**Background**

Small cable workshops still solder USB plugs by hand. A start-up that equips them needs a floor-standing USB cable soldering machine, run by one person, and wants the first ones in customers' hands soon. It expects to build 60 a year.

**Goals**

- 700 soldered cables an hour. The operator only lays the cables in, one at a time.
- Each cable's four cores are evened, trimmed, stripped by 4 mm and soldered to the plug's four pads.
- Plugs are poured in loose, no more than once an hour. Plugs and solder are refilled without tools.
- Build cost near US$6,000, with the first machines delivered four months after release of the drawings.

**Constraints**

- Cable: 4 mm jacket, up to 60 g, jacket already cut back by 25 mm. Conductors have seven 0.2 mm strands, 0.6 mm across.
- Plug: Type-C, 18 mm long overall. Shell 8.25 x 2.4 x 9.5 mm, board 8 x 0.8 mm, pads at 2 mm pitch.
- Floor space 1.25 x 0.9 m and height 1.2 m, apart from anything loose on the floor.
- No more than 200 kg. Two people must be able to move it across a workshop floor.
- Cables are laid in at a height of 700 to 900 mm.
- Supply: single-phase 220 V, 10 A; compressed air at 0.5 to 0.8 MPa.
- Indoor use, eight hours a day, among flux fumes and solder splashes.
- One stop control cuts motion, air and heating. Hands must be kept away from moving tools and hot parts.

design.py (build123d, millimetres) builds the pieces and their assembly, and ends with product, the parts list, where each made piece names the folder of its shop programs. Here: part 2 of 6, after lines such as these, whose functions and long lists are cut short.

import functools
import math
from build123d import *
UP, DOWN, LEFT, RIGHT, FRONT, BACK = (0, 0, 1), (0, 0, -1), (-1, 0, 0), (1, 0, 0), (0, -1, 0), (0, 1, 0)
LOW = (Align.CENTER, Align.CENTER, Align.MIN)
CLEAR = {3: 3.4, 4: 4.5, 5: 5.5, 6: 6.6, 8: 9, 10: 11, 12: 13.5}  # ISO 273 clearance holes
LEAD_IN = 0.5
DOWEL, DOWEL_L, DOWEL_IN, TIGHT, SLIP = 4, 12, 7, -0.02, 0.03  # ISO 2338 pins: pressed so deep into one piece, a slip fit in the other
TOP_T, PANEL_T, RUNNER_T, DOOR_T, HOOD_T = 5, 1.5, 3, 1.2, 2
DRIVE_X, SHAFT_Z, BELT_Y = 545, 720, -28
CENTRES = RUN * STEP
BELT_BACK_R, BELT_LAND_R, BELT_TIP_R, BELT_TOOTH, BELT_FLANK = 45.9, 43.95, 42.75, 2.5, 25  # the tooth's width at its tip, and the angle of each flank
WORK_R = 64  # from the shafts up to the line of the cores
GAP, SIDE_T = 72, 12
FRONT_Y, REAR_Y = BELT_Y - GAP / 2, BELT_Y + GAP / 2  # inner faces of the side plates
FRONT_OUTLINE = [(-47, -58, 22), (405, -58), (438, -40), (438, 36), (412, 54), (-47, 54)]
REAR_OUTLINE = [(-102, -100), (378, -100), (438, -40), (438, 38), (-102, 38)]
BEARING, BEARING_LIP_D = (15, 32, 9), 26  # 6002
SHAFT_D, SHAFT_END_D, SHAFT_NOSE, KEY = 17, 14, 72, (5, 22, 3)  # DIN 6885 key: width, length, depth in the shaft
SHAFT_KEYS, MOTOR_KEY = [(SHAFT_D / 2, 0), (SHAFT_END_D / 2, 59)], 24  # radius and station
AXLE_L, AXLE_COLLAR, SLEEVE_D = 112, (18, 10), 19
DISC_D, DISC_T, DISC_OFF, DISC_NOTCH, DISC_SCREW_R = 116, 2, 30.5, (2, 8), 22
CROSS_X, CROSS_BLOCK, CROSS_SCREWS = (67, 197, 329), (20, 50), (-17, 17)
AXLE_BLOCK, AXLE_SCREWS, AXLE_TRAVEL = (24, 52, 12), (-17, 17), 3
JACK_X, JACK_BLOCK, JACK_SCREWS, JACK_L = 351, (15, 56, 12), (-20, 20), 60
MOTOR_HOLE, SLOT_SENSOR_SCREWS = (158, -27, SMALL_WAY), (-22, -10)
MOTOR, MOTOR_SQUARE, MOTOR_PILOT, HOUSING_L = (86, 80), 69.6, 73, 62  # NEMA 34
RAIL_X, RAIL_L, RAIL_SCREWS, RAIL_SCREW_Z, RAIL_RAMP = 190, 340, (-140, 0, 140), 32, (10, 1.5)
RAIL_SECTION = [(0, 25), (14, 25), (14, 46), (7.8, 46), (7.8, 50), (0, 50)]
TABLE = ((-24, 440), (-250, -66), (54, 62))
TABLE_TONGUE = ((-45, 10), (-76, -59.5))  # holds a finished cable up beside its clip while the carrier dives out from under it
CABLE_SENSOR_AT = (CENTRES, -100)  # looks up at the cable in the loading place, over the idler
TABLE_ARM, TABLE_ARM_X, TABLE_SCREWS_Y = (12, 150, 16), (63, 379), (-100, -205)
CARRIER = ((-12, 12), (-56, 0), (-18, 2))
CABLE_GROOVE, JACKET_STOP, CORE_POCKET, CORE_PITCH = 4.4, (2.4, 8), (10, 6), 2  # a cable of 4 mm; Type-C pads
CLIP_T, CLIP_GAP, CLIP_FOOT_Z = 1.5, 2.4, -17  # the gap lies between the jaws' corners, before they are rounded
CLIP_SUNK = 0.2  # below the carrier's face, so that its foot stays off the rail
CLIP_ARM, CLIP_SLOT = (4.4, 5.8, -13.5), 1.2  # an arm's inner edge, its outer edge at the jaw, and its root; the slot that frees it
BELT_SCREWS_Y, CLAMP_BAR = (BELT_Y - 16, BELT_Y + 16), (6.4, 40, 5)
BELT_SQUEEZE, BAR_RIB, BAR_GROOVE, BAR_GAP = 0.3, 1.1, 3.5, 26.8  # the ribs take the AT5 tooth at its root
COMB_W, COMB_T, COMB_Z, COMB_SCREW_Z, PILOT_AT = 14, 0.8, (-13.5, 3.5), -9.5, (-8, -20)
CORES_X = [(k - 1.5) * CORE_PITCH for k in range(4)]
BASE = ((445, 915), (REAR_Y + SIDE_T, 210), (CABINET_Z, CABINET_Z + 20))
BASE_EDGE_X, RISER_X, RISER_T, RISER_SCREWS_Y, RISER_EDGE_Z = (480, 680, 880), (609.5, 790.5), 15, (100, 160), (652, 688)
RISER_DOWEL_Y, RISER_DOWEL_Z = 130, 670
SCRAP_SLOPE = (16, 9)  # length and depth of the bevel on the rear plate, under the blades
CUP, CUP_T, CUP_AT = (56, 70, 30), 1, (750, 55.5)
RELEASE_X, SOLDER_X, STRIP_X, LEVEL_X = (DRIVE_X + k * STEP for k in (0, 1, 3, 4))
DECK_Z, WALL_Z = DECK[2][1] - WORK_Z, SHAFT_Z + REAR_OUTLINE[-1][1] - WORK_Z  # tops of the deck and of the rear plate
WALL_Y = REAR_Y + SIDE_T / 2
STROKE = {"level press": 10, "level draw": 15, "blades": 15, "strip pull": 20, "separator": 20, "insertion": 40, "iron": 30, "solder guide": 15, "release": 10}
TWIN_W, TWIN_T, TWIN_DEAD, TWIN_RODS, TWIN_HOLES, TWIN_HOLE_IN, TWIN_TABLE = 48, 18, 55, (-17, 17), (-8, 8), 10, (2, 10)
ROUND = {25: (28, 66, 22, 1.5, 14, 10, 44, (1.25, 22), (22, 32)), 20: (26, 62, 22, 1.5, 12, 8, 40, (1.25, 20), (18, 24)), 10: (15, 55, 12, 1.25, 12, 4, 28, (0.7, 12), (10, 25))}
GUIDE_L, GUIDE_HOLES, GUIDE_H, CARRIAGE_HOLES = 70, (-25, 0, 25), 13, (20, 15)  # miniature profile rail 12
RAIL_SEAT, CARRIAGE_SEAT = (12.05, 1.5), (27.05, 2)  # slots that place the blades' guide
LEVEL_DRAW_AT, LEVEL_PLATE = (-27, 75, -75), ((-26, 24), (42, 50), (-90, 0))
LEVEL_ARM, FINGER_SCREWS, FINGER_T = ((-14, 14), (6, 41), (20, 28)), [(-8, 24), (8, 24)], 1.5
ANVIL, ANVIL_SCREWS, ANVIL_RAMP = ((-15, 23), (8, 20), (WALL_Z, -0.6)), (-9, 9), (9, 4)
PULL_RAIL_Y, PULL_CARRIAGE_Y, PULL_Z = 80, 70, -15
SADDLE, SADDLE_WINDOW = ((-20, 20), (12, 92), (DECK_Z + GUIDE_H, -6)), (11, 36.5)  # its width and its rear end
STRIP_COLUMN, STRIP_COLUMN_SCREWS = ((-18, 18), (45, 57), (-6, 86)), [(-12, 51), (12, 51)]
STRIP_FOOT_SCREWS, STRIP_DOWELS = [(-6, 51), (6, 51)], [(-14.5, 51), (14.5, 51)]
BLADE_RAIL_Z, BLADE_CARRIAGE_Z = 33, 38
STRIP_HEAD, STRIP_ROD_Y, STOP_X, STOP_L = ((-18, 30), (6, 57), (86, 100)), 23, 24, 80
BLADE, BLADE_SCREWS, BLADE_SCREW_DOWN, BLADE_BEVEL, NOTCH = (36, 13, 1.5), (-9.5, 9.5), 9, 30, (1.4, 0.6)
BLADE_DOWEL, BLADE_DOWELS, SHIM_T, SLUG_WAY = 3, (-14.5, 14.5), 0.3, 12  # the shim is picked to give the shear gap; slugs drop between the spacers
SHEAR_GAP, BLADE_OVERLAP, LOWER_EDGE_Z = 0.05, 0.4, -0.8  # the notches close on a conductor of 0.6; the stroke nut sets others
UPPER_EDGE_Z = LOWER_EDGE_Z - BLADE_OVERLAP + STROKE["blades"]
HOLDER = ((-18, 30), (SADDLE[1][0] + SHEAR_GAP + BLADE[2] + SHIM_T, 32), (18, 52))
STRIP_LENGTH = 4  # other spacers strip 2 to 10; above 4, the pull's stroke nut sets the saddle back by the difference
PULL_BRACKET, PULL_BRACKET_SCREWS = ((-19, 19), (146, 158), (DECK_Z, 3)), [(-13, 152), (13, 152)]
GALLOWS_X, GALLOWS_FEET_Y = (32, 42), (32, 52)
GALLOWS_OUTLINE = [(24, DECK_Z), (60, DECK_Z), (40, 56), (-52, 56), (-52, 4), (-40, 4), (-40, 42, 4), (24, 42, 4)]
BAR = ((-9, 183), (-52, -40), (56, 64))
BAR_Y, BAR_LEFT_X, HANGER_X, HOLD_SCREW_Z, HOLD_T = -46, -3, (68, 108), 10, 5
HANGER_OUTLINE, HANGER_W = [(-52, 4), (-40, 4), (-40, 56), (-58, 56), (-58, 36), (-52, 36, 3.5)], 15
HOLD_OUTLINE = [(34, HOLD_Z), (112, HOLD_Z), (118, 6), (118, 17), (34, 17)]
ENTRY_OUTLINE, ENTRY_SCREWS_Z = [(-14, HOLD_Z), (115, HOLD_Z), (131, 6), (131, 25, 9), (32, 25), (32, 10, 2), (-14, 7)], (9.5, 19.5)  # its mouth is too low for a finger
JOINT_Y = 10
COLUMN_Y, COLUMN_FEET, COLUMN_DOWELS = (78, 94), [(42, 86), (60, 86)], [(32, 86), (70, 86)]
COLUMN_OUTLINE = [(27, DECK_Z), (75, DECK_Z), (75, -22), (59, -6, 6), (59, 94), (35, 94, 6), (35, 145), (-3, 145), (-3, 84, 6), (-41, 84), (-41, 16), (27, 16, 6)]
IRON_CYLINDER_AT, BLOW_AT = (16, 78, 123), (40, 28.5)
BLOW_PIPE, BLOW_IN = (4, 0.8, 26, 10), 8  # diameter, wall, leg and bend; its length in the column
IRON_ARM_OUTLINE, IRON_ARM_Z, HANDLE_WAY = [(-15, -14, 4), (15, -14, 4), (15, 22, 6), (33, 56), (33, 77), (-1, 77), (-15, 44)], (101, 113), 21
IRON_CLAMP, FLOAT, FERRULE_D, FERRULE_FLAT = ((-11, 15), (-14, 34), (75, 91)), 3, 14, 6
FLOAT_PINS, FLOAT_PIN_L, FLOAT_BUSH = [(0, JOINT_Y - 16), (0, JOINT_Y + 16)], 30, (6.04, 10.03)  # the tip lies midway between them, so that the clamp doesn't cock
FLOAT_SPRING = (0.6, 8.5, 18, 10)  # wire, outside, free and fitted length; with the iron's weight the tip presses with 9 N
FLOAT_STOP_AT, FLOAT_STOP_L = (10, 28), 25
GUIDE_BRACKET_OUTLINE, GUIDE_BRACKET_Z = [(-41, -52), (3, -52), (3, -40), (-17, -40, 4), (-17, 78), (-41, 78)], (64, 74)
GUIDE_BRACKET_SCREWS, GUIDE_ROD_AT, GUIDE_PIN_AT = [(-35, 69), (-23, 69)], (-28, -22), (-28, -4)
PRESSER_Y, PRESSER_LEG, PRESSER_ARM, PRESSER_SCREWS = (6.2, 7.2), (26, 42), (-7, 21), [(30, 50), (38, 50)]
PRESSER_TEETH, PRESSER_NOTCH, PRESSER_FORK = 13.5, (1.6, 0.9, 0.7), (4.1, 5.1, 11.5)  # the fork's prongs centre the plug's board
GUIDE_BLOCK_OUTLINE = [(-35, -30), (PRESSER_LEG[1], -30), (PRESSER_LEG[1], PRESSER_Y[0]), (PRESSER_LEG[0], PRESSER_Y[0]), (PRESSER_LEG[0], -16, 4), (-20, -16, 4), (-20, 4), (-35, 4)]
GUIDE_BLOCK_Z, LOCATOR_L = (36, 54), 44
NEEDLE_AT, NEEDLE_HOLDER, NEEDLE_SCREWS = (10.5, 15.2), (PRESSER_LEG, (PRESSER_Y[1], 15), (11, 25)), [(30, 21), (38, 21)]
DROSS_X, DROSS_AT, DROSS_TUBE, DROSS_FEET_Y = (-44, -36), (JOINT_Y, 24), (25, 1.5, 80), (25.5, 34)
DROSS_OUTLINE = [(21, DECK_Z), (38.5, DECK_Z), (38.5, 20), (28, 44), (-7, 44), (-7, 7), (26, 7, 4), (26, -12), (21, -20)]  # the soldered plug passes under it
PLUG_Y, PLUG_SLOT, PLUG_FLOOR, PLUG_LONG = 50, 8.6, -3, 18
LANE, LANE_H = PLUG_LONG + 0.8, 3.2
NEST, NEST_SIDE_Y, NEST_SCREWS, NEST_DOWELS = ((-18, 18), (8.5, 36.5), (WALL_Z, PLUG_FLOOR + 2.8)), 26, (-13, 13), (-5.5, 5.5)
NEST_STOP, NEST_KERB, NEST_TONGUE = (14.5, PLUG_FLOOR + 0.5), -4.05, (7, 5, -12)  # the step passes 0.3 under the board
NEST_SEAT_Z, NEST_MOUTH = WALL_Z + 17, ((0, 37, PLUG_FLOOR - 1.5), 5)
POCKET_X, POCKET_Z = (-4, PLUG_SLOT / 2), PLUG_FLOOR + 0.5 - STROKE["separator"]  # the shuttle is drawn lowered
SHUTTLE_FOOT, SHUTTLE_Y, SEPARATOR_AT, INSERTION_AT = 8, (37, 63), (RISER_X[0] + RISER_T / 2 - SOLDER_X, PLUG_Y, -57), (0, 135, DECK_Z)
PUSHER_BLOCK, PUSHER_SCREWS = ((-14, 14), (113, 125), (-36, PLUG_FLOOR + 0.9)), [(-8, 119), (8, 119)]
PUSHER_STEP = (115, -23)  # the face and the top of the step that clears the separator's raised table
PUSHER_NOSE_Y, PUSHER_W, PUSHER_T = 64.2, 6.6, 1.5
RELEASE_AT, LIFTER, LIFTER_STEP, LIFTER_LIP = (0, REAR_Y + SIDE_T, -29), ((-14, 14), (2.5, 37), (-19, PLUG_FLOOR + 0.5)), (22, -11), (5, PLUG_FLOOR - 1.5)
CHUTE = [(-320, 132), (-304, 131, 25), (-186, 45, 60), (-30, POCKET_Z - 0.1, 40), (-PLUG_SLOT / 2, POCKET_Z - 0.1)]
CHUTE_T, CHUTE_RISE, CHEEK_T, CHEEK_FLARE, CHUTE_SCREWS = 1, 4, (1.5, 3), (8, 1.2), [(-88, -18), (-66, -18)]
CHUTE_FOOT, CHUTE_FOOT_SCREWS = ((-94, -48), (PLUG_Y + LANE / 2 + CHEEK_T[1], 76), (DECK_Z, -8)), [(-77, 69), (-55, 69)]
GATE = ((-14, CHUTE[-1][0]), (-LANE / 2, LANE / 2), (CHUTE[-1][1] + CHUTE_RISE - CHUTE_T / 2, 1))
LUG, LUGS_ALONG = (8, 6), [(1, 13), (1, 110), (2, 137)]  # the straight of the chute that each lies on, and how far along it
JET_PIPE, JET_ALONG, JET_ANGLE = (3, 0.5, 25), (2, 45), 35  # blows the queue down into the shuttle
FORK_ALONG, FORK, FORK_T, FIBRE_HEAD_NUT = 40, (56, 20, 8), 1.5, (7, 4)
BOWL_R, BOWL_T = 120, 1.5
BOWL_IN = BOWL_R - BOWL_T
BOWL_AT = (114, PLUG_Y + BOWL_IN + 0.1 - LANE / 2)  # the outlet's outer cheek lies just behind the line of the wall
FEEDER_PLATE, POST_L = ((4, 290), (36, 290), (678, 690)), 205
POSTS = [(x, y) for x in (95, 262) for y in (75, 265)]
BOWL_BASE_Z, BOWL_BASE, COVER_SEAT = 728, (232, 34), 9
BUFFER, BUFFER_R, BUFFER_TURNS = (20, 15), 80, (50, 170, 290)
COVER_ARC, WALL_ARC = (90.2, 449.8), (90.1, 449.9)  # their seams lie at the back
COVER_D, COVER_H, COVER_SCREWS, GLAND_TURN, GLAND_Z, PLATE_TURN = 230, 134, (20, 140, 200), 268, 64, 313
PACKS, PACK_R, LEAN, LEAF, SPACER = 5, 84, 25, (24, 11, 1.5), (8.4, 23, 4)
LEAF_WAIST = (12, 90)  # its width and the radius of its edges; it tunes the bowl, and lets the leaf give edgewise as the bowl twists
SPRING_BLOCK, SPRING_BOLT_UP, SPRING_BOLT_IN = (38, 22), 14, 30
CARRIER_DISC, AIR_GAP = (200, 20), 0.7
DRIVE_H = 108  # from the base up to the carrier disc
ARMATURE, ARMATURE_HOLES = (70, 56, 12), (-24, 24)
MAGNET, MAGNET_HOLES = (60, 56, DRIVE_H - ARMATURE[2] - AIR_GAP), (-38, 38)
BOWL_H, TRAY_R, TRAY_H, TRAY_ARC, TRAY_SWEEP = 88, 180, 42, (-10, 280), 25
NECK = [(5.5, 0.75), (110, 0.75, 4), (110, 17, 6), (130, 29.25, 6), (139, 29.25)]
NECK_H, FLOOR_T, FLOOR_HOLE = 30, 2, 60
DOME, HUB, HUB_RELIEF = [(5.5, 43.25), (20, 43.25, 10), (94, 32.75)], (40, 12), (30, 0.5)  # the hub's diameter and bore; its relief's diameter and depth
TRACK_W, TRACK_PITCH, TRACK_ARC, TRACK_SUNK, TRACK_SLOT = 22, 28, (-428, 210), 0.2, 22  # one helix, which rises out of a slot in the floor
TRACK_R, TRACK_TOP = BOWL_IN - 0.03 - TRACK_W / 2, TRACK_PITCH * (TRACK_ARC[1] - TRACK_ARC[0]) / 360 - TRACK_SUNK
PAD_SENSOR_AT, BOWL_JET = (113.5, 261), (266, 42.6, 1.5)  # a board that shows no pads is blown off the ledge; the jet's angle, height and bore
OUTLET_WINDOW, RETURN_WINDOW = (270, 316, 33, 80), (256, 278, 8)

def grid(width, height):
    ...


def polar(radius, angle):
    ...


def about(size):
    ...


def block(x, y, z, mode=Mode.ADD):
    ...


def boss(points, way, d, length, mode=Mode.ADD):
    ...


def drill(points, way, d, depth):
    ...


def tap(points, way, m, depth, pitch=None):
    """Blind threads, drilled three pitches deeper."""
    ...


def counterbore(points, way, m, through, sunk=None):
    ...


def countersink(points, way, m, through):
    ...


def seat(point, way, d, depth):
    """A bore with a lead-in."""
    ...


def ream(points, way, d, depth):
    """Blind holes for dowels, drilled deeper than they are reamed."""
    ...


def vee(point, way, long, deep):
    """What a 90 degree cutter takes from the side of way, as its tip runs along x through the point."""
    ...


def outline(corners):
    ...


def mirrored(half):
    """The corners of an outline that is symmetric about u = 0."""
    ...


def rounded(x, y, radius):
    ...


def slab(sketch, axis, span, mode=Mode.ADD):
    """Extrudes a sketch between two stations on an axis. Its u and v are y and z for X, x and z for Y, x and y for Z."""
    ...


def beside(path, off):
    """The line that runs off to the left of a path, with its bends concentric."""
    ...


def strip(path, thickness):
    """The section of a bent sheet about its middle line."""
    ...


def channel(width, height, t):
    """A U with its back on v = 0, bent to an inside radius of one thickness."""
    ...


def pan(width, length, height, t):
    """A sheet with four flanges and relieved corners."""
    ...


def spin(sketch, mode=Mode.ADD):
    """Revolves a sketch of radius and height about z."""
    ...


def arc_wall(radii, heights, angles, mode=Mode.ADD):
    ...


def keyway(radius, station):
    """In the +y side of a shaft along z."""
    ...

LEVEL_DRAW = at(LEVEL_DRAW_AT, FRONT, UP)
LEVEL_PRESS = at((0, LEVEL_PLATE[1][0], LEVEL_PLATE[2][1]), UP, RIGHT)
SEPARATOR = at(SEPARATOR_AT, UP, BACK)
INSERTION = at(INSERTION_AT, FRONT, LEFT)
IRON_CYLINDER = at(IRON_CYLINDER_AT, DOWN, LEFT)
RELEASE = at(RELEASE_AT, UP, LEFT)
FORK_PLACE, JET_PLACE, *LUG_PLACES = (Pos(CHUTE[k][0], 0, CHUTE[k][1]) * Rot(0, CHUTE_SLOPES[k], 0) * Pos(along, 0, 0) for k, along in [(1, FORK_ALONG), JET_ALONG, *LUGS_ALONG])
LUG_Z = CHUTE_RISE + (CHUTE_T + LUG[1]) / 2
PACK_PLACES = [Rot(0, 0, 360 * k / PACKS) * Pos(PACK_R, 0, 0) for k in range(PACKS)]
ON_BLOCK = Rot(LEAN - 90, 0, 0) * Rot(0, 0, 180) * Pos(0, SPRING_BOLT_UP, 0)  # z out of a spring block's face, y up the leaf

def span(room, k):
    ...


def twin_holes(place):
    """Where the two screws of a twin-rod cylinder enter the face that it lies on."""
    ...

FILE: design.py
def make_scrap_cup():
    with BuildPart() as cup:
        pan(*CUP, CUP_T)
    return cup.part


# ---------------------------------------------------------------- Transfer
def side_plate(corners, inward):
    """The inner face is y = 0; inward is the way that it looks."""
    outward, outer = tuple(-v for v in inward), -inward[1] * SIDE_T
    slab(outline(corners), "Y", sorted((0, outer)))
    slab(Pos(CENTRES + 20, 0) * rounded((-20 - BEARING[0] / 2 - AXLE_TRAVEL, 20), about(BEARING[0] + 0.2), 7), "Y", sorted((0, outer)), Mode.SUBTRACT)
    drill([(0, 0, 0)], outward, BEARING_LIP_D, SIDE_T)
    seat((0, 0, 0), outward, BEARING[1], BEARING[2] + 0.1)  # the shaft floats by 0.2
    counterbore([(x, outer, z) for x in CROSS_X for z in CROSS_SCREWS], inward, 6, SIDE_T)
    drill([(CENTRES, 0, z) for z in AXLE_SCREWS], outward, 6, SIDE_T)  # M6
    drill([(JACK_X, 0, z) for z in JACK_SCREWS], outward, 5, SIDE_T)  # M5
    drill([(RAIL_X + x, 0, RAIL_SCREW_Z) for x in RAIL_SCREWS], outward, 4, SIDE_T)  # M4
    drill([(MOTOR_HOLE[0], 0, MOTOR_HOLE[1])], outward, MOTOR_HOLE[2], SIDE_T)


def make_front_plate():
    with BuildPart() as plate:
        side_plate(FRONT_OUTLINE, BACK)
        drill([(x, 0, z) for x, z in grid(MOTOR_SQUARE, MOTOR_SQUARE)], FRONT, 6, SIDE_T)  # M6
        counterbore([(x, 0, TABLE[2][0] - TABLE_ARM[2] / 2) for x in TABLE_ARM_X], FRONT, 6, SIDE_T)
    return plate.part


def make_rear_plate(bevelled=True):
    top, (long, deep) = WALL_Z + WORK_R, SCRAP_SLOPE
    with BuildPart() as plate:
        side_plate(REAR_OUTLINE, FRONT)
        counterbore([(x - DRIVE_X, 0, z - SHAFT_Z) for x, z in wall_screws()], BACK, 6, SIDE_T)
        drill([(x, 0, z + WORK_R) for x, _, z in twin_holes(RELEASE)], BACK, 4, SIDE_T)  # M4
        tap([(SOLDER_X - DRIVE_X + x, SIDE_T / 2, top) for x in NEST_SCREWS] + [(LEVEL_X - DRIVE_X + x, SIDE_T / 2, top) for x in ANVIL_SCREWS], DOWN, 4, 10)
        ream([(SOLDER_X - DRIVE_X + x, SIDE_T / 2, top) for x in NEST_DOWELS], DOWN, DOWEL + TIGHT, DOWEL_IN)
        for x in RISER_X:
            seat((x - DRIVE_X, SIDE_T, RISER_DOWEL_Z - SHAFT_Z), FRONT, DOWEL + SLIP, SIDE_T)
        if bevelled:  # scrap slides off it into the cup
            vee((STRIP_X - DRIVE_X, SIDE_T - deep, top), BACK, long, deep)
    return plate.part


def wall_screws():
    """Where the rear plate is screwed to the base plate and the risers: x and z in the machine."""
    return [(x, sum(BASE[2]) / 2) for x in BASE_EDGE_X] + [(x, z) for x in RISER_X for z in RISER_EDGE_Z]


def make_cross_block():
    wide, high = CROSS_BLOCK
    with BuildPart() as cross:
        block(about(wide), about(GAP), about(high))
        tap([(0, -GAP / 2, z) for z in CROSS_SCREWS], BACK, 6, 12)
        tap([(0, GAP / 2, z) for z in CROSS_SCREWS], FRONT, 6, 12)
        tap([(wide / 2, y, 0) for y in SLOT_SENSOR_SCREWS], LEFT, 3, 7)
    return cross.part


def make_drive_shaft():
    r, journal, nose, half, c = SHAFT_D / 2, BEARING[0] / 2 + 0.005, SHAFT_END_D / 2, GAP / 2, LEAD_IN
    end = half + BEARING[2]
    with BuildPart() as shaft:
        spin(outline([(0, -end), (journal - c, -end), (journal, c - end), (journal, -half), (r - 0.01, -half), (r - 0.01, half), (journal, half), (journal, end), (nose, end + c), (nose, SHAFT_NOSE - c), (nose - c, SHAFT_NOSE), (0, SHAFT_NOSE)]))
        for radius, station in SHAFT_KEYS:
            keyway(radius, station)
    return shaft.part


def make_idler_axle():
    r, half, (collar, wide), c = BEARING[0] / 2 - 0.005, AXLE_L / 2, AXLE_COLLAR, LEAD_IN
    side = [(0, half), (r - c, half), (r, half - c), (r, wide / 2), (collar / 2, wide / 2)]
    with BuildPart() as axle:
        spin(outline([(u, -v) for u, v in side] + side[::-1]))
    return axle.part


def make_idler_sleeve():
    with BuildPart() as sleeve:
        Cylinder(SLEEVE_D / 2, (GAP - AXLE_COLLAR[1]) / 2 - BEARING[2] - 0.1, align=LOW)
        Hole((BEARING[0] + 0.5) / 2)
    return sleeve.part


def make_index_disc():
    wide, deep = DISC_NOTCH
    with BuildPart() as disc:
        with BuildSketch():
            Circle(DISC_D / 2)
            with PolarLocations(DISC_D / 2, 4):
                Rectangle(2 * deep, wide, mode=Mode.SUBTRACT)
            Circle(12, mode=Mode.SUBTRACT)
            with PolarLocations(DISC_SCREW_R, 3):
                Circle(CLEAR[4] / 2, mode=Mode.SUBTRACT)
        extrude(amount=DISC_T)
    return disc.part


def make_axle_block():
    wide, high, t = AXLE_BLOCK
    with BuildPart() as holder:
        slab(rounded(about(wide), about(high), 2), "Z", (0, t))
        with BuildSketch():
            with Locations(*[(0, y) for y in AXLE_SCREWS]):
                SlotCenterToCenter(2 * AXLE_TRAVEL, CLEAR[6])
        extrude(amount=t, mode=Mode.SUBTRACT)
        seat((0, 0, 0), UP, BEARING[0] + 0.05, (AXLE_L - GAP) / 2 - SIDE_T + 0.3)
    return holder.part


def make_jack_block():
    wide, high, t = JACK_BLOCK
    with BuildPart() as jack:
        slab(rounded(about(wide), about(high), 2), "Z", (0, t))
        counterbore([(0, y, t) for y in JACK_SCREWS], DOWN, 5, t)
        drill([(wide / 2, 0, t / 2 + 0.5)], LEFT, 6, wide)  # M6
    return jack.part


def make_motor_housing():
    half, corner = MOTOR[0] / 2, 6
    with BuildPart() as housing:
        slab(rounded((-half, half), (-half, half), corner), "Z", (0, HOUSING_L))
        seat((0, 0, HOUSING_L), DOWN, MOTOR_PILOT + 0.1, 3)
        drill([(0, 0, 0)], UP, 56, HOUSING_L)
        drill([(x, y, 0) for x, y in grid(MOTOR_SQUARE, MOTOR_SQUARE)], UP, CLEAR[6], HOUSING_L)
        drill([(0, -half, z) for z in (11, 38)], BACK, 12, half)  # a key reaches the coupling's screws from below
    return housing.part


def make_carrier_rail():
    with BuildPart() as rail:
        slab(outline(RAIL_SECTION), "X", about(RAIL_L))
        (long, drop), (wide, z), (guide, _) = RAIL_RAMP, *RAIL_SECTION[2:4]
        for side in (-1, 1):  # the carriers ride up these ramps
            end = side * RAIL_L / 2
            slab(outline([(end, z), (end - side * long, z), (end, z - drop)]), "Y", (guide, wide), Mode.SUBTRACT)
        counterbore([(x, RAIL_SECTION[1][0], RAIL_SCREW_Z) for x in RAIL_SCREWS], FRONT, 4, RAIL_SECTION[1][0], 6)
    return rail.part


def make_carrier():
    """The jacket's end butts against a shoulder, which places the cable and takes the strip pull."""
    x, (front, rear), (bottom, top) = CARRIER
    (wide, long), (neck, stop) = CORE_POCKET, JACKET_STOP
    with BuildPart() as carrier:
        slab(rounded(x, (front, rear), 2), "Z", (bottom, top))
        slab(rounded(about(CABLE_GROOVE), (front - 5, -stop), 1.05), "Z", (-2, top), Mode.SUBTRACT)
        block(about(neck), (front, rear), (-2, top), Mode.SUBTRACT)
        slab(rounded(about(wide), (-long, 5), 2), "Z", (-2, top), Mode.SUBTRACT)  # the cores fan out here
        for y, way, t in ((front, BACK, CLIP_T + CLIP_SUNK), (rear, FRONT, COMB_T)):  # seats for the clip and the comb
            block(about(COMB_W + 0.2), (y - t, y + t), (bottom, top), Mode.SUBTRACT)
            tap([(0, y + way[1] * t, COMB_SCREW_Z)], way, 3, 7.3 - t)
        counterbore([(0, y, top) for y in BELT_SCREWS_Y], DOWN, 3, top - bottom, 8)
        seat((*PILOT_AT, top), DOWN, 4, top - bottom)
    return carrier.part


def make_clamp_bar():
    """Drawn about the tip of the belt's tooth, which its two ribs straddle. Its ends draw up against the carrier."""
    wide, long, t = CLAMP_BAR
    top = WORK_R + CARRIER[2][0] - BELT_TIP_R
    with BuildPart() as bar:
        slab(rounded(about(wide), about(long), 1), "Z", (-t, top))
        block(about(wide), about(BAR_GAP), (BAR_RIB, top), Mode.SUBTRACT)
        slab(rounded(about(BAR_GROOVE), about(BAR_GAP), 1.1), "Z", (BELT_SQUEEZE, top), Mode.SUBTRACT)
        drill([(0, y - BELT_Y, top) for y in BELT_SCREWS_Y], DOWN, 3, top + t)  # M3
    return bar.part


def make_core_comb():
    _, high = COMB_Z
    with BuildPart() as comb:
        block(about(COMB_W), (-COMB_T, 0), COMB_Z)
        for x in CORES_X:  # tapered slots
            slab(outline([(x - 0.4, -0.5), (x + 0.4, -0.5), (x + 0.6, high), (x - 0.6, high)]), "Y", (-COMB_T, 0), Mode.SUBTRACT)
        drill([(0, 0, COMB_SCREW_Z)], FRONT, CLEAR[3], COMB_T)
    return comb.part


def make_cable_clip():
    """Two long, tapered arms snap over a jacket of 3 to 4.2 and hold it down in the carrier's groove. The screw clamps the tongue between them."""
    high, jaw, (inner, outer, root) = CARRIER[2][1], CLIP_GAP / 2, CLIP_ARM
    arm = [(COMB_W / 2, CLIP_FOOT_Z), (COMB_W / 2, root), (outer, high), (CABLE_GROOVE / 2 + 0.4, high), (jaw, 0.9, 0.5), (2.6, -0.8), (inner, -0.8, 0.6), (inner, root, 0.5)]
    tongue = [(inner - CLIP_SLOT, root, 0.5), (inner - CLIP_SLOT, COMB_SCREW_Z + 3.2, 1)]
    with BuildPart() as clip:
        slab(outline(mirrored(arm + tongue)), "Y", (0, CLIP_T))
        drill([(0, 0, COMB_SCREW_Z)], BACK, CLEAR[3], CLIP_T)
    return clip.part


def make_table():
    (x, y, z), ((tip, root), (front, back)) = TABLE, TABLE_TONGUE
    tongue = [(root + 14, y[1], 10), (root, back, 10), (tip, back, 3), (tip, front, 6), (x[0], front, 6)]
    with BuildPart() as table:
        slab(outline([(x[0], y[0], 18), (x[1], y[0], 6), (x[1], y[1]), *tongue]), "Z", z)
        countersink([(u, v, z[1]) for u in TABLE_ARM_X for v in TABLE_SCREWS_Y], DOWN, 4, z[1] - z[0])
        drill([(*CABLE_SENSOR_AT, z[1])], DOWN, 3, z[1] - z[0])  # M3
    return table.part


def make_table_arm():
    wide, long, high = TABLE_ARM
    with BuildPart() as arm:
        block(about(wide), (-long, 0), (-high, 0))
        tap([(0, 0, -high / 2)], FRONT, 6, 16.5)
        drill([(0, y - FRONT_Y + SIDE_T, 0) for y in TABLE_SCREWS_Y], DOWN, 4, high)  # M4
    return arm.part


# ---------------------------------------------------------------- Leveller and release
def table_holes(place, out=0):
    """The two threads in the face of a twin-rod cylinder's table, when it stands out so far."""
    return [tuple((place * Pos(x, -TWIN_T / 2, TWIN_TABLE[1] + out)).position) for x in TWIN_HOLES]


def make_level_plate():
    t = span(LEVEL_PLATE, 1)
    with BuildPart() as plate:
        block(*LEVEL_PLATE)
        counterbore([(x, y - t, z) for x, y, z in table_holes(LEVEL_DRAW, STROKE["level draw"])], BACK, 4, t)
        drill(twin_holes(LEVEL_PRESS), BACK, 4, t)  # M4
    return plate.part


def make_level_arm():
    t = span(LEVEL_ARM, 2)
    with BuildPart() as arm:
        block(*LEVEL_ARM)
        counterbore([(x, y, z + t) for x, y, z in table_holes(LEVEL_PRESS, STROKE["level press"])], DOWN, 4, t)
        tap([(x, LEVEL_ARM[1][0], z) for x, z in FINGER_SCREWS], BACK, 3, 8)
    return arm.part


def make_finger_plate():
    """Its fingers go down between the cores and comb them straight on the anvil."""
    (x0, x1), (y, _), (_, top) = LEVEL_ARM
    tips = STROKE["level press"] - 0.4
    with BuildPart() as plate:
        slab(outline([(-7, tips), (7, tips), (x1, 19), (x1, top), (x0, top), (x0, 19)]), "Y", (y - FINGER_T, y))
        for x in CORES_X:
            slab(outline([(x - 0.6, tips), (x + 0.6, tips), (x + 0.45, tips + 1), (x - 0.45, tips + 1)]), "Y", (y - FINGER_T, y), Mode.SUBTRACT)
        drill([(x, y, z) for x, z in FINGER_SCREWS], FRONT, CLEAR[3], FINGER_T)
    return plate.part


def make_anvil():
    """Its ramp lifts drooping cores as they arrive."""
    ((x0, x1), y, (bottom, top)), (long, drop) = ANVIL, ANVIL_RAMP
    with BuildPart() as anvil:
        slab(outline([(x0, bottom), (x1, bottom), (x1, top - drop), (x1 - long, top), (x0, top)]), "Y", y)
        counterbore([(x, WALL_Y, ANVIL[2][1]) for x in ANVIL_SCREWS], DOWN, 4, span(ANVIL, 2), 7.4)
    return anvil.part


def make_lifter():
    """Its lip raises the cores out of their comb, and its top the soldered plug with them."""
    x, (_, back), (bottom, top) = LIFTER
    with BuildPart() as lifter:
        block(*LIFTER)
        for y, z in (LIFTER_LIP, LIFTER_STEP):
            block(x, (y, back), (z, top), Mode.SUBTRACT)
        counterbore([(u, v, LIFTER_STEP[1]) for u, v, _ in table_holes(RELEASE)], DOWN, 4, LIFTER_STEP[1] - bottom)
    return lifter.part


# ---------------------------------------------------------------- Trim and strip station
def make_saddle():
    _, (front, back), (bottom, top) = SADDLE
    wide, end = SADDLE_WINDOW
    with BuildPart() as saddle:
        block(*SADDLE)
        slab(rounded(about(wide), (0, end), 3.5), "Z", (bottom, top), Mode.SUBTRACT)  # scrap falls through
        counterbore([(u, PULL_CARRIAGE_Y + v, top) for u, v in grid(*CARRIAGE_HOLES)], DOWN, 3, top - bottom, 5)
        counterbore([(u, v, bottom) for u, v in STRIP_FOOT_SCREWS], UP, 5, top - bottom, 8)
        ream([(u, v, top) for u, v in STRIP_DOWELS], DOWN, DOWEL + TIGHT, DOWEL_IN)
        tap([(u, front, LOWER_EDGE_Z - BLADE_SCREW_DOWN) for u in BLADE_SCREWS], BACK, 3, 8)
        ream([(u, front, LOWER_EDGE_Z - BLADE_SCREW_DOWN) for u in BLADE_DOWELS], BACK, BLADE_DOWEL + TIGHT, DOWEL_IN)
        tap([(0, back, PULL_Z)], FRONT, 8, 11)
    return saddle.part


def make_strip_column():
    x, (front, back), (bottom, top) = STRIP_COLUMN
    wide, deep = RAIL_SEAT
    with BuildPart() as column:
        block(x, (front - deep, back), (bottom, top))
        block(about(wide), (front - deep, front), (bottom, top), Mode.SUBTRACT)
        drill([(0, front, BLADE_RAIL_Z + z) for z in GUIDE_HOLES], BACK, 3, back - front)  # M3
        tap([(u, v, bottom) for u, v in STRIP_FOOT_SCREWS], UP, 5, 11)
        ream([(u, v, bottom) for u, v in STRIP_DOWELS], UP, DOWEL + SLIP, DOWEL_L - DOWEL_IN + 1)
        tap([(u, v, top) for u, v in STRIP_COLUMN_SCREWS], DOWN, 5, 11)
    return column.part


def make_strip_head():
    t, top = span(STRIP_HEAD, 2), STRIP_HEAD[2][1]
    with BuildPart() as head:
        block(*STRIP_HEAD)
        drill([(0, STRIP_ROD_Y, top)], DOWN, ROUND[25][2], t)  # M22 x 1.5
        drill([(STOP_X, STRIP_ROD_Y, top)], DOWN, 5, t)  # M5
        counterbore([(x, y, top) for x, y in STRIP_COLUMN_SCREWS], DOWN, 5, t, t - 6.5)
    return head.part


def make_blade_holder():
    x, (front, back), (bottom, top) = HOLDER
    wide, deep = CARRIAGE_SEAT
    with BuildPart() as holder:
        block(x, (front, back + deep), (bottom, top))
        block(about(wide), (back, back + deep), (bottom, top), Mode.SUBTRACT)
        counterbore([(u, front, BLADE_CARRIAGE_Z + z) for u, z in grid(*CARRIAGE_HOLES)], BACK, 3, back - front, back - front - 13)
        tap([(u, front, UPPER_EDGE_Z + BLADE_SCREW_DOWN) for u in BLADE_SCREWS], BACK, 3, 8)
        ream([(u, front, UPPER_EDGE_Z + BLADE_SCREW_DOWN) for u in BLADE_DOWELS], BACK, BLADE_DOWEL + TIGHT, DOWEL_IN)
        tap([(0, STRIP_ROD_Y, top)], DOWN, ROUND[25][5], 11, ROUND[25][7][0])
    return holder.part


def blade():
    """The flat side lies on z = 0 and the edge along x; the back is at -y."""
    wide, high, t = BLADE
    slab(outline([(0, 0), (-t / math.tan(math.radians(BLADE_BEVEL)), t), (-high, t), (-high, 0)]), "X", about(wide))
    drill([(x, -BLADE_SCREW_DOWN, 0) for x in BLADE_SCREWS], UP, CLEAR[3], t)
    drill([(x, -BLADE_SCREW_DOWN, 0) for x in BLADE_DOWELS], UP, BLADE_DOWEL + SLIP, t)


def make_trim_blade():
    with BuildPart() as trim:
        blade()
    return trim.part


def make_strip_blade():  # its notches are cut by laser rather than by wire
    wide, deep = NOTCH
    with BuildPart() as stripper:
        blade()
        for x in CORES_X:
            slab(outline([(x - wide / 2, 0), (x, -deep, 0.2), (x + wide / 2, 0)]), "Z", (0, BLADE[2]), Mode.SUBTRACT)
    return stripper.part


def blade_packing(x, t):
    """Lies behind a blade, over those of its screws and dowels that are within x."""
    block(x, (-BLADE[1], 4 - BLADE_SCREW_DOWN), about(t))
    for holes, d in ((BLADE_SCREWS, CLEAR[3]), (BLADE_DOWELS, BLADE_DOWEL + 0.3)):
        drill([(u, -BLADE_SCREW_DOWN, -t / 2) for u in holes if x[0] < u < x[1]], UP, d, t)


def make_blade_spacer():
    with BuildPart() as spacer:
        blade_packing((SLUG_WAY / 2, BLADE[0] / 2), STRIP_LENGTH - BLADE[2])
    return spacer.part


def make_blade_shim():
    with BuildPart() as shim:
        blade_packing(about(BLADE[0]), SHIM_T)
    return shim.part


def make_pull_bracket():
    with BuildPart() as bracket:
        block(*PULL_BRACKET)
        drill([(0, PULL_BRACKET[1][0], PULL_Z)], BACK, ROUND[20][2], span(PULL_BRACKET, 1))  # M22 x 1.5
        tap([(x, y, DECK_Z) for x, y in PULL_BRACKET_SCREWS], UP, 5, 11)
    return bracket.part


# ---------------------------------------------------------------- Hold-down
def make_gallows():
    x = sum(GALLOWS_X) / 2
    with BuildPart() as gallows:
        slab(outline(GALLOWS_OUTLINE), "X", GALLOWS_X)
        tap([(x, y, DECK_Z) for y in GALLOWS_FEET_Y], UP, 5, 11)
        tap([(x, BAR_Y, BAR[2][0])], DOWN, 5, 10)
        drill([(x, BAR[1][0], z) for z in ENTRY_SCREWS_Z], BACK, 4, span(BAR, 1))  # M4
    return gallows.part


def bar_screws():
    return [*HANGER_X, STRIP_X - SOLDER_X + sum(GALLOWS_X) / 2]


def make_tie_bar():
    t, top = span(BAR, 2), BAR[2][1]
    with BuildPart() as bar:
        block(*BAR)
        counterbore([(x, BAR_Y, top) for x in bar_screws()], DOWN, 5, t, 5)
        drill([(BAR_LEFT_X, BAR_Y, top)], DOWN, 5, t)  # M5
    return bar.part


def make_hanger():
    with BuildPart() as hanger:
        slab(outline(HANGER_OUTLINE), "X", about(HANGER_W))
        tap([(0, BAR_Y, BAR[2][0])], DOWN, 5, 10)
        drill([(0, BAR[1][0], HOLD_SCREW_Z)], BACK, 5, span(BAR, 1))  # M5
    return hanger.part


def make_hold_down_rail():
    with BuildPart() as rail:
        slab(outline(HOLD_OUTLINE), "Y", (BAR[1][0] - HOLD_T, BAR[1][0]))
        drill([(x, BAR[1][0], HOLD_SCREW_Z) for x in HANGER_X], FRONT, CLEAR[5], HOLD_T)
    return rail.part


def make_entry_rail():
    with BuildPart() as rail:
        slab(outline(ENTRY_OUTLINE), "Y", (BAR[1][0] - HOLD_T, BAR[1][0]))
        drill([(sum(GALLOWS_X) / 2, BAR[1][0], z) for z in ENTRY_SCREWS_Z], FRONT, CLEAR[4], HOLD_T)
    return rail.part


# ---------------------------------------------------------------- Solder station
def make_iron_column():
    front, back = COLUMN_Y
    x, z = BLOW_AT
    with BuildPart() as column:
        slab(outline(COLUMN_OUTLINE), "Y", COLUMN_Y)
        drill(twin_holes(IRON_CYLINDER), BACK, 4, back - front)  # M4
        counterbore([(u, back, v) for u, v in GUIDE_BRACKET_SCREWS], FRONT, 5, back - front, 6)
        drill([(x, front, z)], BACK, 4.2, back - front)  # the blow pipe, and M5 for its fitting
        drill([(x, back, z)], FRONT, 5, 6)
        tap([(u, v, DECK_Z) for u, v in COLUMN_FEET], UP, 6, 13)
        ream([(u, v, DECK_Z) for u, v in COLUMN_DOWELS], UP, DOWEL + TIGHT, DOWEL_IN)
    return column.part


def make_iron_arm():
    bottom, top = IRON_ARM_Z
    t, sunk = top - bottom, IRON_CLAMP[2][0] + FLOAT_PIN_L - bottom
    with BuildPart() as arm:
        slab(outline(IRON_ARM_OUTLINE), "Z", IRON_ARM_Z)
        counterbore([(x, y, bottom) for x, y, _ in table_holes(IRON_CYLINDER)], UP, 4, t, t - 3.5)
        drill([(0, JOINT_Y, bottom)], UP, HANDLE_WAY, t)
        drill([(x, y, bottom) for x, y in FLOAT_PINS], UP, 6, sunk)  # the pins' shoulders are placed by these bores, not by their threads
        drill([(x, y, bottom) for x, y in FLOAT_PINS], UP, 5, t)  # M5
        drill([(*FLOAT_STOP_AT, bottom)], UP, 4, t)  # M4
    return arm.part


def make_iron_clamp():
    x, y, z = IRON_CLAMP
    with BuildPart() as clamp:
        slab(rounded(x, y, 4), "Z", z)
        seat((0, JOINT_Y, z[1]), DOWN, FERRULE_D + 0.1, z[1] - z[0])
        for u, v in FLOAT_PINS:
            seat((u, v, z[1]), DOWN, 10, z[1] - z[0])
        drill([(x[1], JOINT_Y, sum(z) / 2)], LEFT, 4, x[1])  # M4
    return clamp.part


def make_float_spring():
    wire, outside, _, fitted = FLOAT_SPRING
    with BuildPart() as spring:
        Cylinder(outside / 2, fitted, align=LOW)
        Hole(outside / 2 - wire)
    return spring.part


def make_guide_bracket():
    bottom, top = GUIDE_BRACKET_Z
    with BuildPart() as bracket:
        slab(outline(GUIDE_BRACKET_OUTLINE), "Z", GUIDE_BRACKET_Z)
        drill([(*GUIDE_ROD_AT, top)], DOWN, ROUND[10][2], top - bottom)  # M12 x 1.25
        seat((*GUIDE_PIN_AT, top), DOWN, 10, top - bottom)
        drill([(BAR_LEFT_X, BAR_Y, top)], DOWN, CLEAR[5], top - bottom)
        tap([(x, COLUMN_Y[0], z) for x, z in GUIDE_BRACKET_SCREWS], FRONT, 5, 11)
    return bracket.part

def make_guide_block():
    bottom, top = GUIDE_BLOCK_Z
    with BuildPart() as guide:
        slab(outline(GUIDE_BLOCK_OUTLINE), "Z", GUIDE_BLOCK_Z)
        drill([(*GUIDE_ROD_AT, top)], DOWN, 4, top - bottom)  # M4
        seat((*GUIDE_PIN_AT, top), DOWN, 5.98, top - bottom)
        seat((*PILOT_AT, top), DOWN, 3.99, top - bottom)
        tap([(x, PRESSER_Y[0], z) for x, z in PRESSER_SCREWS], FRONT, 3, 8)
    return guide.part


def make_presser():
    """A cold comb that comes down on the insulation, next to the tip."""
    (left, right), (end, top), (mouth, root, deep), (inner, outer, low) = PRESSER_LEG, PRESSER_ARM, PRESSER_NOTCH, PRESSER_FORK
    foot, head, teeth = NEEDLE_HOLDER[2][0], GUIDE_BLOCK_Z[1], PRESSER_TEETH
    prongs = [(end, low), (-outer, low), (-inner, teeth - 0.5), (-inner, teeth), (inner, teeth), (inner, teeth - 0.5), (outer, low), (-end, low)]
    with BuildPart() as presser:
        slab(outline([*prongs, (-end, teeth), (left, teeth), (left, foot), (right, foot), (right, head), (left, head), (left, top, 3), (end, top, 3)]), "Y", PRESSER_Y)
        for x in CORES_X:
            slab(Pos(x, teeth) * outline(mirrored([(mouth / 2, 0), (root / 2, deep)])), "Y", PRESSER_Y, Mode.SUBTRACT)
        drill([(x, PRESSER_Y[0], z) for x, z in PRESSER_SCREWS + NEEDLE_SCREWS], BACK, CLEAR[3], PRESSER_Y[1] - PRESSER_Y[0])
    return presser.part


def make_needle_holder():
    x, y, _ = NEEDLE_HOLDER
    with BuildPart() as holder:
        block(*NEEDLE_HOLDER)
        drill([(u, y[0], v) for u, v in NEEDLE_SCREWS], BACK, 3, y[1] - y[0])  # M3
        drill([(x[0], *NEEDLE_AT)], RIGHT, 4, x[1] - x[0])  # M4
    return holder.part


def make_blow_pipe():
    """Clears the raised tip toward the dross tube."""
    (d, wall, leg, radius), reach = BLOW_PIPE, COLUMN_Y[0] + BLOW_IN - JOINT_Y
    with BuildPart() as pipe:
        with BuildLine() as path:
            FilletPolyline((0, 0), (0, -reach), (-leg, -reach), radius=radius)
        with BuildSketch(Plane.XZ):
            Circle(d / 2)
            Circle(d / 2 - wall, mode=Mode.SUBTRACT)
        sweep(path=path.line)
    return pipe.part


def make_dross_bracket():
    x, (y, z) = sum(DROSS_X) / 2, DROSS_AT
    with BuildPart() as bracket:
        slab(outline(DROSS_OUTLINE), "X", DROSS_X)
        seat((DROSS_X[0], y, z), RIGHT, DROSS_TUBE[0] + 0.1, DROSS_X[1] - DROSS_X[0])
        drill([(x, y, DROSS_OUTLINE[3][1])], DOWN, 4, 10)  # M4
        tap([(x, v, DECK_Z) for v in DROSS_FEET_Y], UP, 4, 9)
    return bracket.part


def make_dross_tube():
    d, wall, long = DROSS_TUBE
    with BuildPart() as tube:
        Cylinder(d / 2, long, align=LOW)
        Hole(d / 2 - wall)
    return tube.part


# ---------------------------------------------------------------- Plug path
def make_nest(bevelled=True):
    """The shell lies between a wall on its right and a low kerb on its left, over which the belt later draws it."""
    (x0, x1), (front, back), (bottom, top) = NEST
    (stop, step), half, (tongue, tip, under), (mouth, long) = NEST_STOP, PLUG_SLOT / 2, NEST_TONGUE, NEST_MOUTH
    right = [(half + 2, stop, 1.6), (half + 2, stop + 4, 1.6), (half, stop + 5), (half, back + 5)]  # relieved for the shell's corner
    left = [(NEST_KERB, NEST_SIDE_Y - 1), (NEST_KERB, stop + 5), (NEST_KERB - 2, stop + 4, 1.6), (NEST_KERB - 2, stop, 1.6)]
    with BuildPart() as nest:
        block(*NEST)
        block(about(tongue), (tip, front), (under, step))  # bears the board under the presser
        block((x0, x1), (front, stop), (step, top), Mode.SUBTRACT)
        block((x0, 0), (stop, NEST_SIDE_Y), (step, top), Mode.SUBTRACT)
        slab(outline([*right, (-half, back + 5), (-half, NEST_SIDE_Y + 1), *left]), "Z", (PLUG_FLOOR, top), Mode.SUBTRACT)
        counterbore([(x, WALL_Y, top) for x in NEST_SCREWS], DOWN, 4, top - bottom, top - NEST_SEAT_Z)
        ream([(x, WALL_Y, bottom) for x in NEST_DOWELS], UP, DOWEL + SLIP, DOWEL_L - DOWEL_IN + 1)
        if bevelled:  # floor and walls lead the plug in
            vee(mouth, UP, long, top - mouth[2])
    return nest.part


def make_shuttle():
    """One plug slides into its pocket and is lifted to the pusher; its flank holds the queue back meanwhile."""
    (left, right), foot = POCKET_X, SEPARATOR_AT[2] + TWIN_TABLE[1]
    back, toe, top = right + 2.2, SEPARATOR_AT[0] + TWIN_T - 2, POCKET_Z + LANE_H + 2
    with BuildPart() as shuttle:
        block((left, back), SHUTTLE_Y, (foot, top))
        block((left, toe), SHUTTLE_Y, (foot, foot + SHUTTLE_FOOT))
        block(POCKET_X, SHUTTLE_Y, (POCKET_Z, POCKET_Z + LANE_H), Mode.SUBTRACT)
        drill(table_holes(SEPARATOR), UP, CLEAR[4], SHUTTLE_FOOT)
    return shuttle.part


def make_pusher_block():
    t, (sides, (front, _), (bottom, _)), (face, top) = span(PUSHER_BLOCK, 1), PUSHER_BLOCK, PUSHER_STEP
    with BuildPart() as pusher:
        block(*PUSHER_BLOCK)
        block(sides, (front, face), (bottom, top), Mode.SUBTRACT)
        counterbore([(x, y - t, z) for x, y, z in table_holes(INSERTION)], BACK, 4, t, 6)
        tap([(x, y, PUSHER_BLOCK[2][1]) for x, y in PUSHER_SCREWS], DOWN, 3, 8)
    return pusher.part


def make_pusher_blade():
    (_, wide), (front, back), (_, z) = PUSHER_BLOCK
    side = [(PUSHER_W / 2, PUSHER_NOSE_Y), (PUSHER_W / 2, front, 3), (wide, front), (wide, back)]
    with BuildPart() as pusher:
        slab(outline(mirrored(side)), "Z", (z, z + PUSHER_T))
        drill([(x, y, z) for x, y in PUSHER_SCREWS], UP, CLEAR[3], PUSHER_T)
    return pusher.part


def chute_strip(path):
    slab(strip(path, CHUTE_T), "Y", about(LANE))
    with Locations(FORK_PLACE):
        Box(12, 3, 4 * CHUTE_RISE, mode=Mode.SUBTRACT)  # the light beam passes here


def make_chute_floor():
    with BuildPart() as floor:
        chute_strip(CHUTE)
    return floor.part


def make_chute_cover():
    """It unscrews with its lugs, to clear a jam."""
    *path, (_, z) = beside(CHUTE, CHUTE_RISE)
    with BuildPart() as cover:
        chute_strip([*path, (GATE[0][0], z)])
        with Locations(JET_PLACE * Pos(0, 0, CHUTE_RISE)):
            block((-CHUTE_T / math.tan(math.radians(JET_ANGLE)), 7), about(JET_PIPE[0]), about(2 * CHUTE_T), Mode.SUBTRACT)
    return cover.part


def make_chute_lug():
    long, high = LUG
    with BuildPart() as lug:
        block(about(long), about(LANE), about(high))
        drill([(0, -LANE / 2, 0)], BACK, 3, LANE)  # M3
    return lug.part


def make_jet_pipe():
    d, wall, long = JET_PIPE
    with BuildPart() as pipe:
        Cylinder(d / 2, long, align=LOW)
        Hole(d / 2 - wall)
    return pipe.part


def chute_cheek(t, lane_side):
    """Lies flat, with the chute's z as its y. Its face toward the lane, the top (1) or the underside (-1), is flared at the mouth."""
    (x0, z0), ((gate, _), _, (_, top)), (long, deep), below, above = CHUTE[0], GATE, CHEEK_FLARE, 2.5, 7
    lower, upper = beside(CHUTE, -below), beside(CHUTE, above)
    tower = [(gate, upper[-1][1]), (gate, top), (upper[-1][0], top)]
    lugs = [tuple((lug * Pos(0, 0, LUG_Z)).position)[::2] for lug in LUG_PLACES]
    slab(outline([(x0, z0 - below), *lower[1:], *tower[::-1], *upper[-2:0:-1], (x0, z0 + above)]), "Z", (0, t))
    boss([(x, y, 0) for x, y in lugs], UP, LUG[0], t)
    drill([(x, y, 0) for x, y in lugs], UP, CLEAR[3], t)
    face = t * (lane_side > 0)
    slab(outline([(x0, face), (x0 + long, face), (x0, face - lane_side * deep)]), "Y", (z0 - 2 * below, z0 + 2 * above), Mode.SUBTRACT)


def make_chute_gate():
    """Roofs the next plug, and closes the shuttle's pocket as it rises."""
    (x0, x1), y, (bottom, top) = GATE
    with BuildPart() as gate:
        slab(outline([(x0, bottom + LEAD_IN), (x0 + 2, bottom), (x1 - 0.8, bottom), (x1, bottom + 1.5), (x1, top), (x0, top)]), "Y", y)
    return gate.part


def make_chute_cheek():
    with BuildPart() as cheek:
        chute_cheek(CHEEK_T[0], -1)
    return cheek.part


def make_chute_back():
    (x0, z), (x1, _) = CHUTE_SCREWS
    t = CHEEK_T[1]
    with BuildPart() as cheek:
        chute_cheek(t, 1)
        slab(outline([(x0 - 7, z - 8, 3), (x1 + 7, z - 8, 3), (x1 + 7, z + 8), (CHUTE[2][0] + 12, CHUTE[2][1] - 5), (x0 - 7, z + 12, 10)]), "Z", (0, t))
        drill([(x, y, 0) for x, y in CHUTE_SCREWS], UP, CLEAR[5], t)
    return cheek.part


def make_chute_foot():
    with BuildPart() as foot:
        block(*CHUTE_FOOT)
        drill([(x, CHUTE_FOOT[1][0], z) for x, z in CHUTE_SCREWS], BACK, 5, span(CHUTE_FOOT, 1))  # M5
        tap([(x, y, DECK_Z) for x, y in CHUTE_FOOT_SCREWS], UP, 5, 11)
    return foot.part


def make_sensor_fork():
    long, deep, wide = FORK
    with BuildPart() as fork:
        slab(channel(long, deep, FORK_T), "Y", about(wide))
        drill([(-long / 2, 0, FORK_T + CHEEK_T[0] + LANE / 2)], RIGHT, 3, long)  # M3
    return fork.part


# ---------------------------------------------------------------- Bowl feeder
def buffer_points():
    return [polar(BUFFER_R, turn) for turn in BUFFER_TURNS]


def pack_points(side):
    """The bolts of the spring blocks: -1 on the base, 1 under the carrier disc."""
    return [tuple((pack * spring_end(side) * Pos(0, -SPRING_BOLT_IN, 0)).position)[:2] for pack in PACK_PLACES]


def spring_end(side):
    """A spring block's place in its pack. The upper one is the lower one turned over about the pack's middle."""
    lean = math.radians(LEAN)
    half = LEAF[2] + SPACER[2] / 2
    lower = Pos(0, DRIVE_H / 2 * math.tan(lean) - half / math.cos(lean), 0)
    return lower if side < 0 else Pos(0, 0, DRIVE_H) * Rot(180, 0, 0) * lower


def make_feeder_plate():
    x, y, _ = FEEDER_PLATE
    t = span(FEEDER_PLATE, 2)
    with BuildPart() as plate:
        slab(Pos(-BOWL_AT[0], -BOWL_AT[1]) * rounded(x, y, 25), "Z", (0, t))
        drill([(u - BOWL_AT[0], v - BOWL_AT[1], 0) for u, v in POSTS], UP, 12, t)  # M12
        drill([(u, v, 0) for u, v in buffer_points()], UP, CLEAR[6], t)
    return plate.part


def make_bowl_base():
    d, high = BOWL_BASE
    r, inside = d / 2, COVER_D / 2 - DOOR_T - 0.1
    sunk = BUFFER[1] - (BOWL_BASE_Z - high - FEEDER_PLATE[2][1])
    with BuildPart() as base:
        spin(outline([(0, -high), (r - 1, -high), (r, 1 - high), (r, -COVER_SEAT), (inside, -COVER_SEAT), (inside, -1), (inside - 1, 0), (0, 0)]))
        drill([(x, y, -high) for x, y in buffer_points()], UP, BUFFER[0] + 4, sunk)
        tap([(x, y, sunk - high) for x, y in buffer_points()], UP, 6, 12)
        tap([(x, y, 0) for x, y in pack_points(-1)], DOWN, 8, 16)
        tap([(x, 0, 0) for x in MAGNET_HOLES], DOWN, 6, 12)
        for turn in COVER_SCREWS:
            with Locations(Rot(0, 0, turn)):
                tap([(inside, 0, -COVER_SEAT / 2)], LEFT, 4, 8)
    return base.part


def make_spring_block():
    """Stands on z = 0; the leaves lie on its leaning face, which rises from the origin."""
    long, high = SPRING_BLOCK
    with BuildPart() as holder:
        slab(outline([(0, 0), (-high * math.tan(math.radians(LEAN)), high), (-long, high), (-long, 0)]), "X", about(LEAF[0]))
        drill([(0, -SPRING_BOLT_IN, 0)], UP, CLEAR[8], high)
        with Locations(ON_BLOCK):
            tap([(0, 0, 0)], DOWN, 8, 12)
    return holder.part


def leaf_holes():
    """Between the two clamp bolts of a leaf."""
    lean = math.radians(LEAN)
    return DRIVE_H / math.cos(lean) - 2 * SPRING_BOLT_UP - (2 * LEAF[2] + SPACER[2]) * math.tan(lean)


def make_leaf_spring():
    (wide, end, t), (waist, r) = LEAF, LEAF_WAIST
    with BuildPart() as leaf:
        slab(rounded(about(wide), (-end, leaf_holes() + end), 2), "Z", (0, t))
        drill([(x, leaf_holes() / 2, 0) for x in about(waist + 2 * r)], UP, 2 * r, t)
        drill([(0, 0, 0), (0, leaf_holes(), 0)], UP, 8.4, t)
    return leaf.part


def make_carrier_disc():
    d, t = CARRIER_DISC
    with BuildPart() as disc:
        Cylinder(d / 2, t, align=LOW)
        drill([(0, 0, 0)], UP, 10, t)  # M10
        drill([(x, y, 0) for x, y in pack_points(1)], UP, 8, t)  # M8
        counterbore([(x, 0, t) for x in ARMATURE_HOLES], DOWN, 6, t, 8)
    return disc.part


def make_drive_cover():
    r = COVER_D / 2
    with BuildPart() as cover:
        arc_wall((r - DOOR_T, r), (0, COVER_H), COVER_ARC)
        for turn, z, d in [(turn, COVER_SEAT / 2, CLEAR[4]) for turn in COVER_SCREWS] + [(GLAND_TURN, GLAND_Z, 12.3)]:
            with Locations(Rot(0, 0, turn)):
                drill([(r + 1, 0, z)], LEFT, d, 4)
    return cover.part


def make_bowl_neck():
    with BuildPart() as neck:
        spin(strip(NECK, BOWL_T))
    return neck.part


def make_bowl_hub():
    """Relieved underneath, so that the centre bolt presses the bowl onto the carrier disc at the hub's rim."""
    d, bore = HUB
    with BuildPart() as hub:
        Cylinder(d / 2, DOME[0][1] - 1.5 * BOWL_T, align=LOW)
        chamfer(hub.edges().sort_by(Axis.Z)[-1], 2 * LEAD_IN)
        Hole(bore / 2)
        drill([(0, 0, 0)], UP, *HUB_RELIEF)
    return hub.part


def make_bowl_floor():
    """The bowl's floor runs out under its wall as the floor of the return tray."""
    with BuildPart() as floor:
        arc_wall((FLOOR_HOLE / 2, TRAY_R), (0, FLOOR_T), TRAY_ARC)
        Cylinder(NECK[-1][0] + 2, FLOOR_T, align=LOW)
        Hole(FLOOR_HOLE / 2)
        arc_wall((TRACK_R - TRACK_W / 2 - 0.05, BOWL_IN + 0.05), (0, FLOOR_T), (TRACK_ARC[0] - 0.05, TRACK_ARC[0] + TRACK_SLOT), Mode.SUBTRACT)
    return floor.part


def make_bowl_dome():
    with BuildPart() as dome:
        spin(strip(DOME, BOWL_T))
    return dome.part


def make_bowl_wall():
    with BuildPart() as wall:
        arc_wall((BOWL_R - BOWL_T, BOWL_R), (0, BOWL_H), WALL_ARC)
        arc_wall((BOWL_R - 5, BOWL_R + 5), OUTLET_WINDOW[2:], OUTLET_WINDOW[:2], Mode.SUBTRACT)
        arc_wall((BOWL_R - 5, BOWL_R + 5), (0, RETURN_WINDOW[2]), RETURN_WINDOW[:2], Mode.SUBTRACT)
        with Locations(Rot(0, 0, BOWL_JET[0])):
            drill([(BOWL_R + 1, 0, BOWL_JET[1])], LEFT, BOWL_JET[2], 4)
    return wall.part


def make_tray_wall():
    with BuildPart() as wall:
        arc_wall((TRAY_R - BOWL_T, TRAY_R), (0, TRAY_H), TRAY_ARC)
    return wall.part


def make_tray_end():
    """It stands aslant, and leads what has fallen into the tray back to the wall."""
    with BuildPart() as end:
        slab(strip([polar(BOWL_R + 0.65, 0), polar(TRAY_R - BOWL_T - 0.5, -TRAY_SWEEP)], BOWL_T), "Z", (0, OUTLET_WINDOW[2]))
    return end.part


def make_track():
    """A flat bar rolled on edge. Its middle starts on the x axis."""
    with BuildPart() as track:
        with BuildLine() as path:
            Helix(TRACK_PITCH, TRACK_TOP + TRACK_SUNK, TRACK_R)
        with BuildSketch(Plane(path.line @ 0, x_dir=RIGHT, z_dir=path.line % 0)):
            Rectangle(TRACK_W, BOWL_T)
        sweep(path=path.line, is_frenet=True)
    return track.part
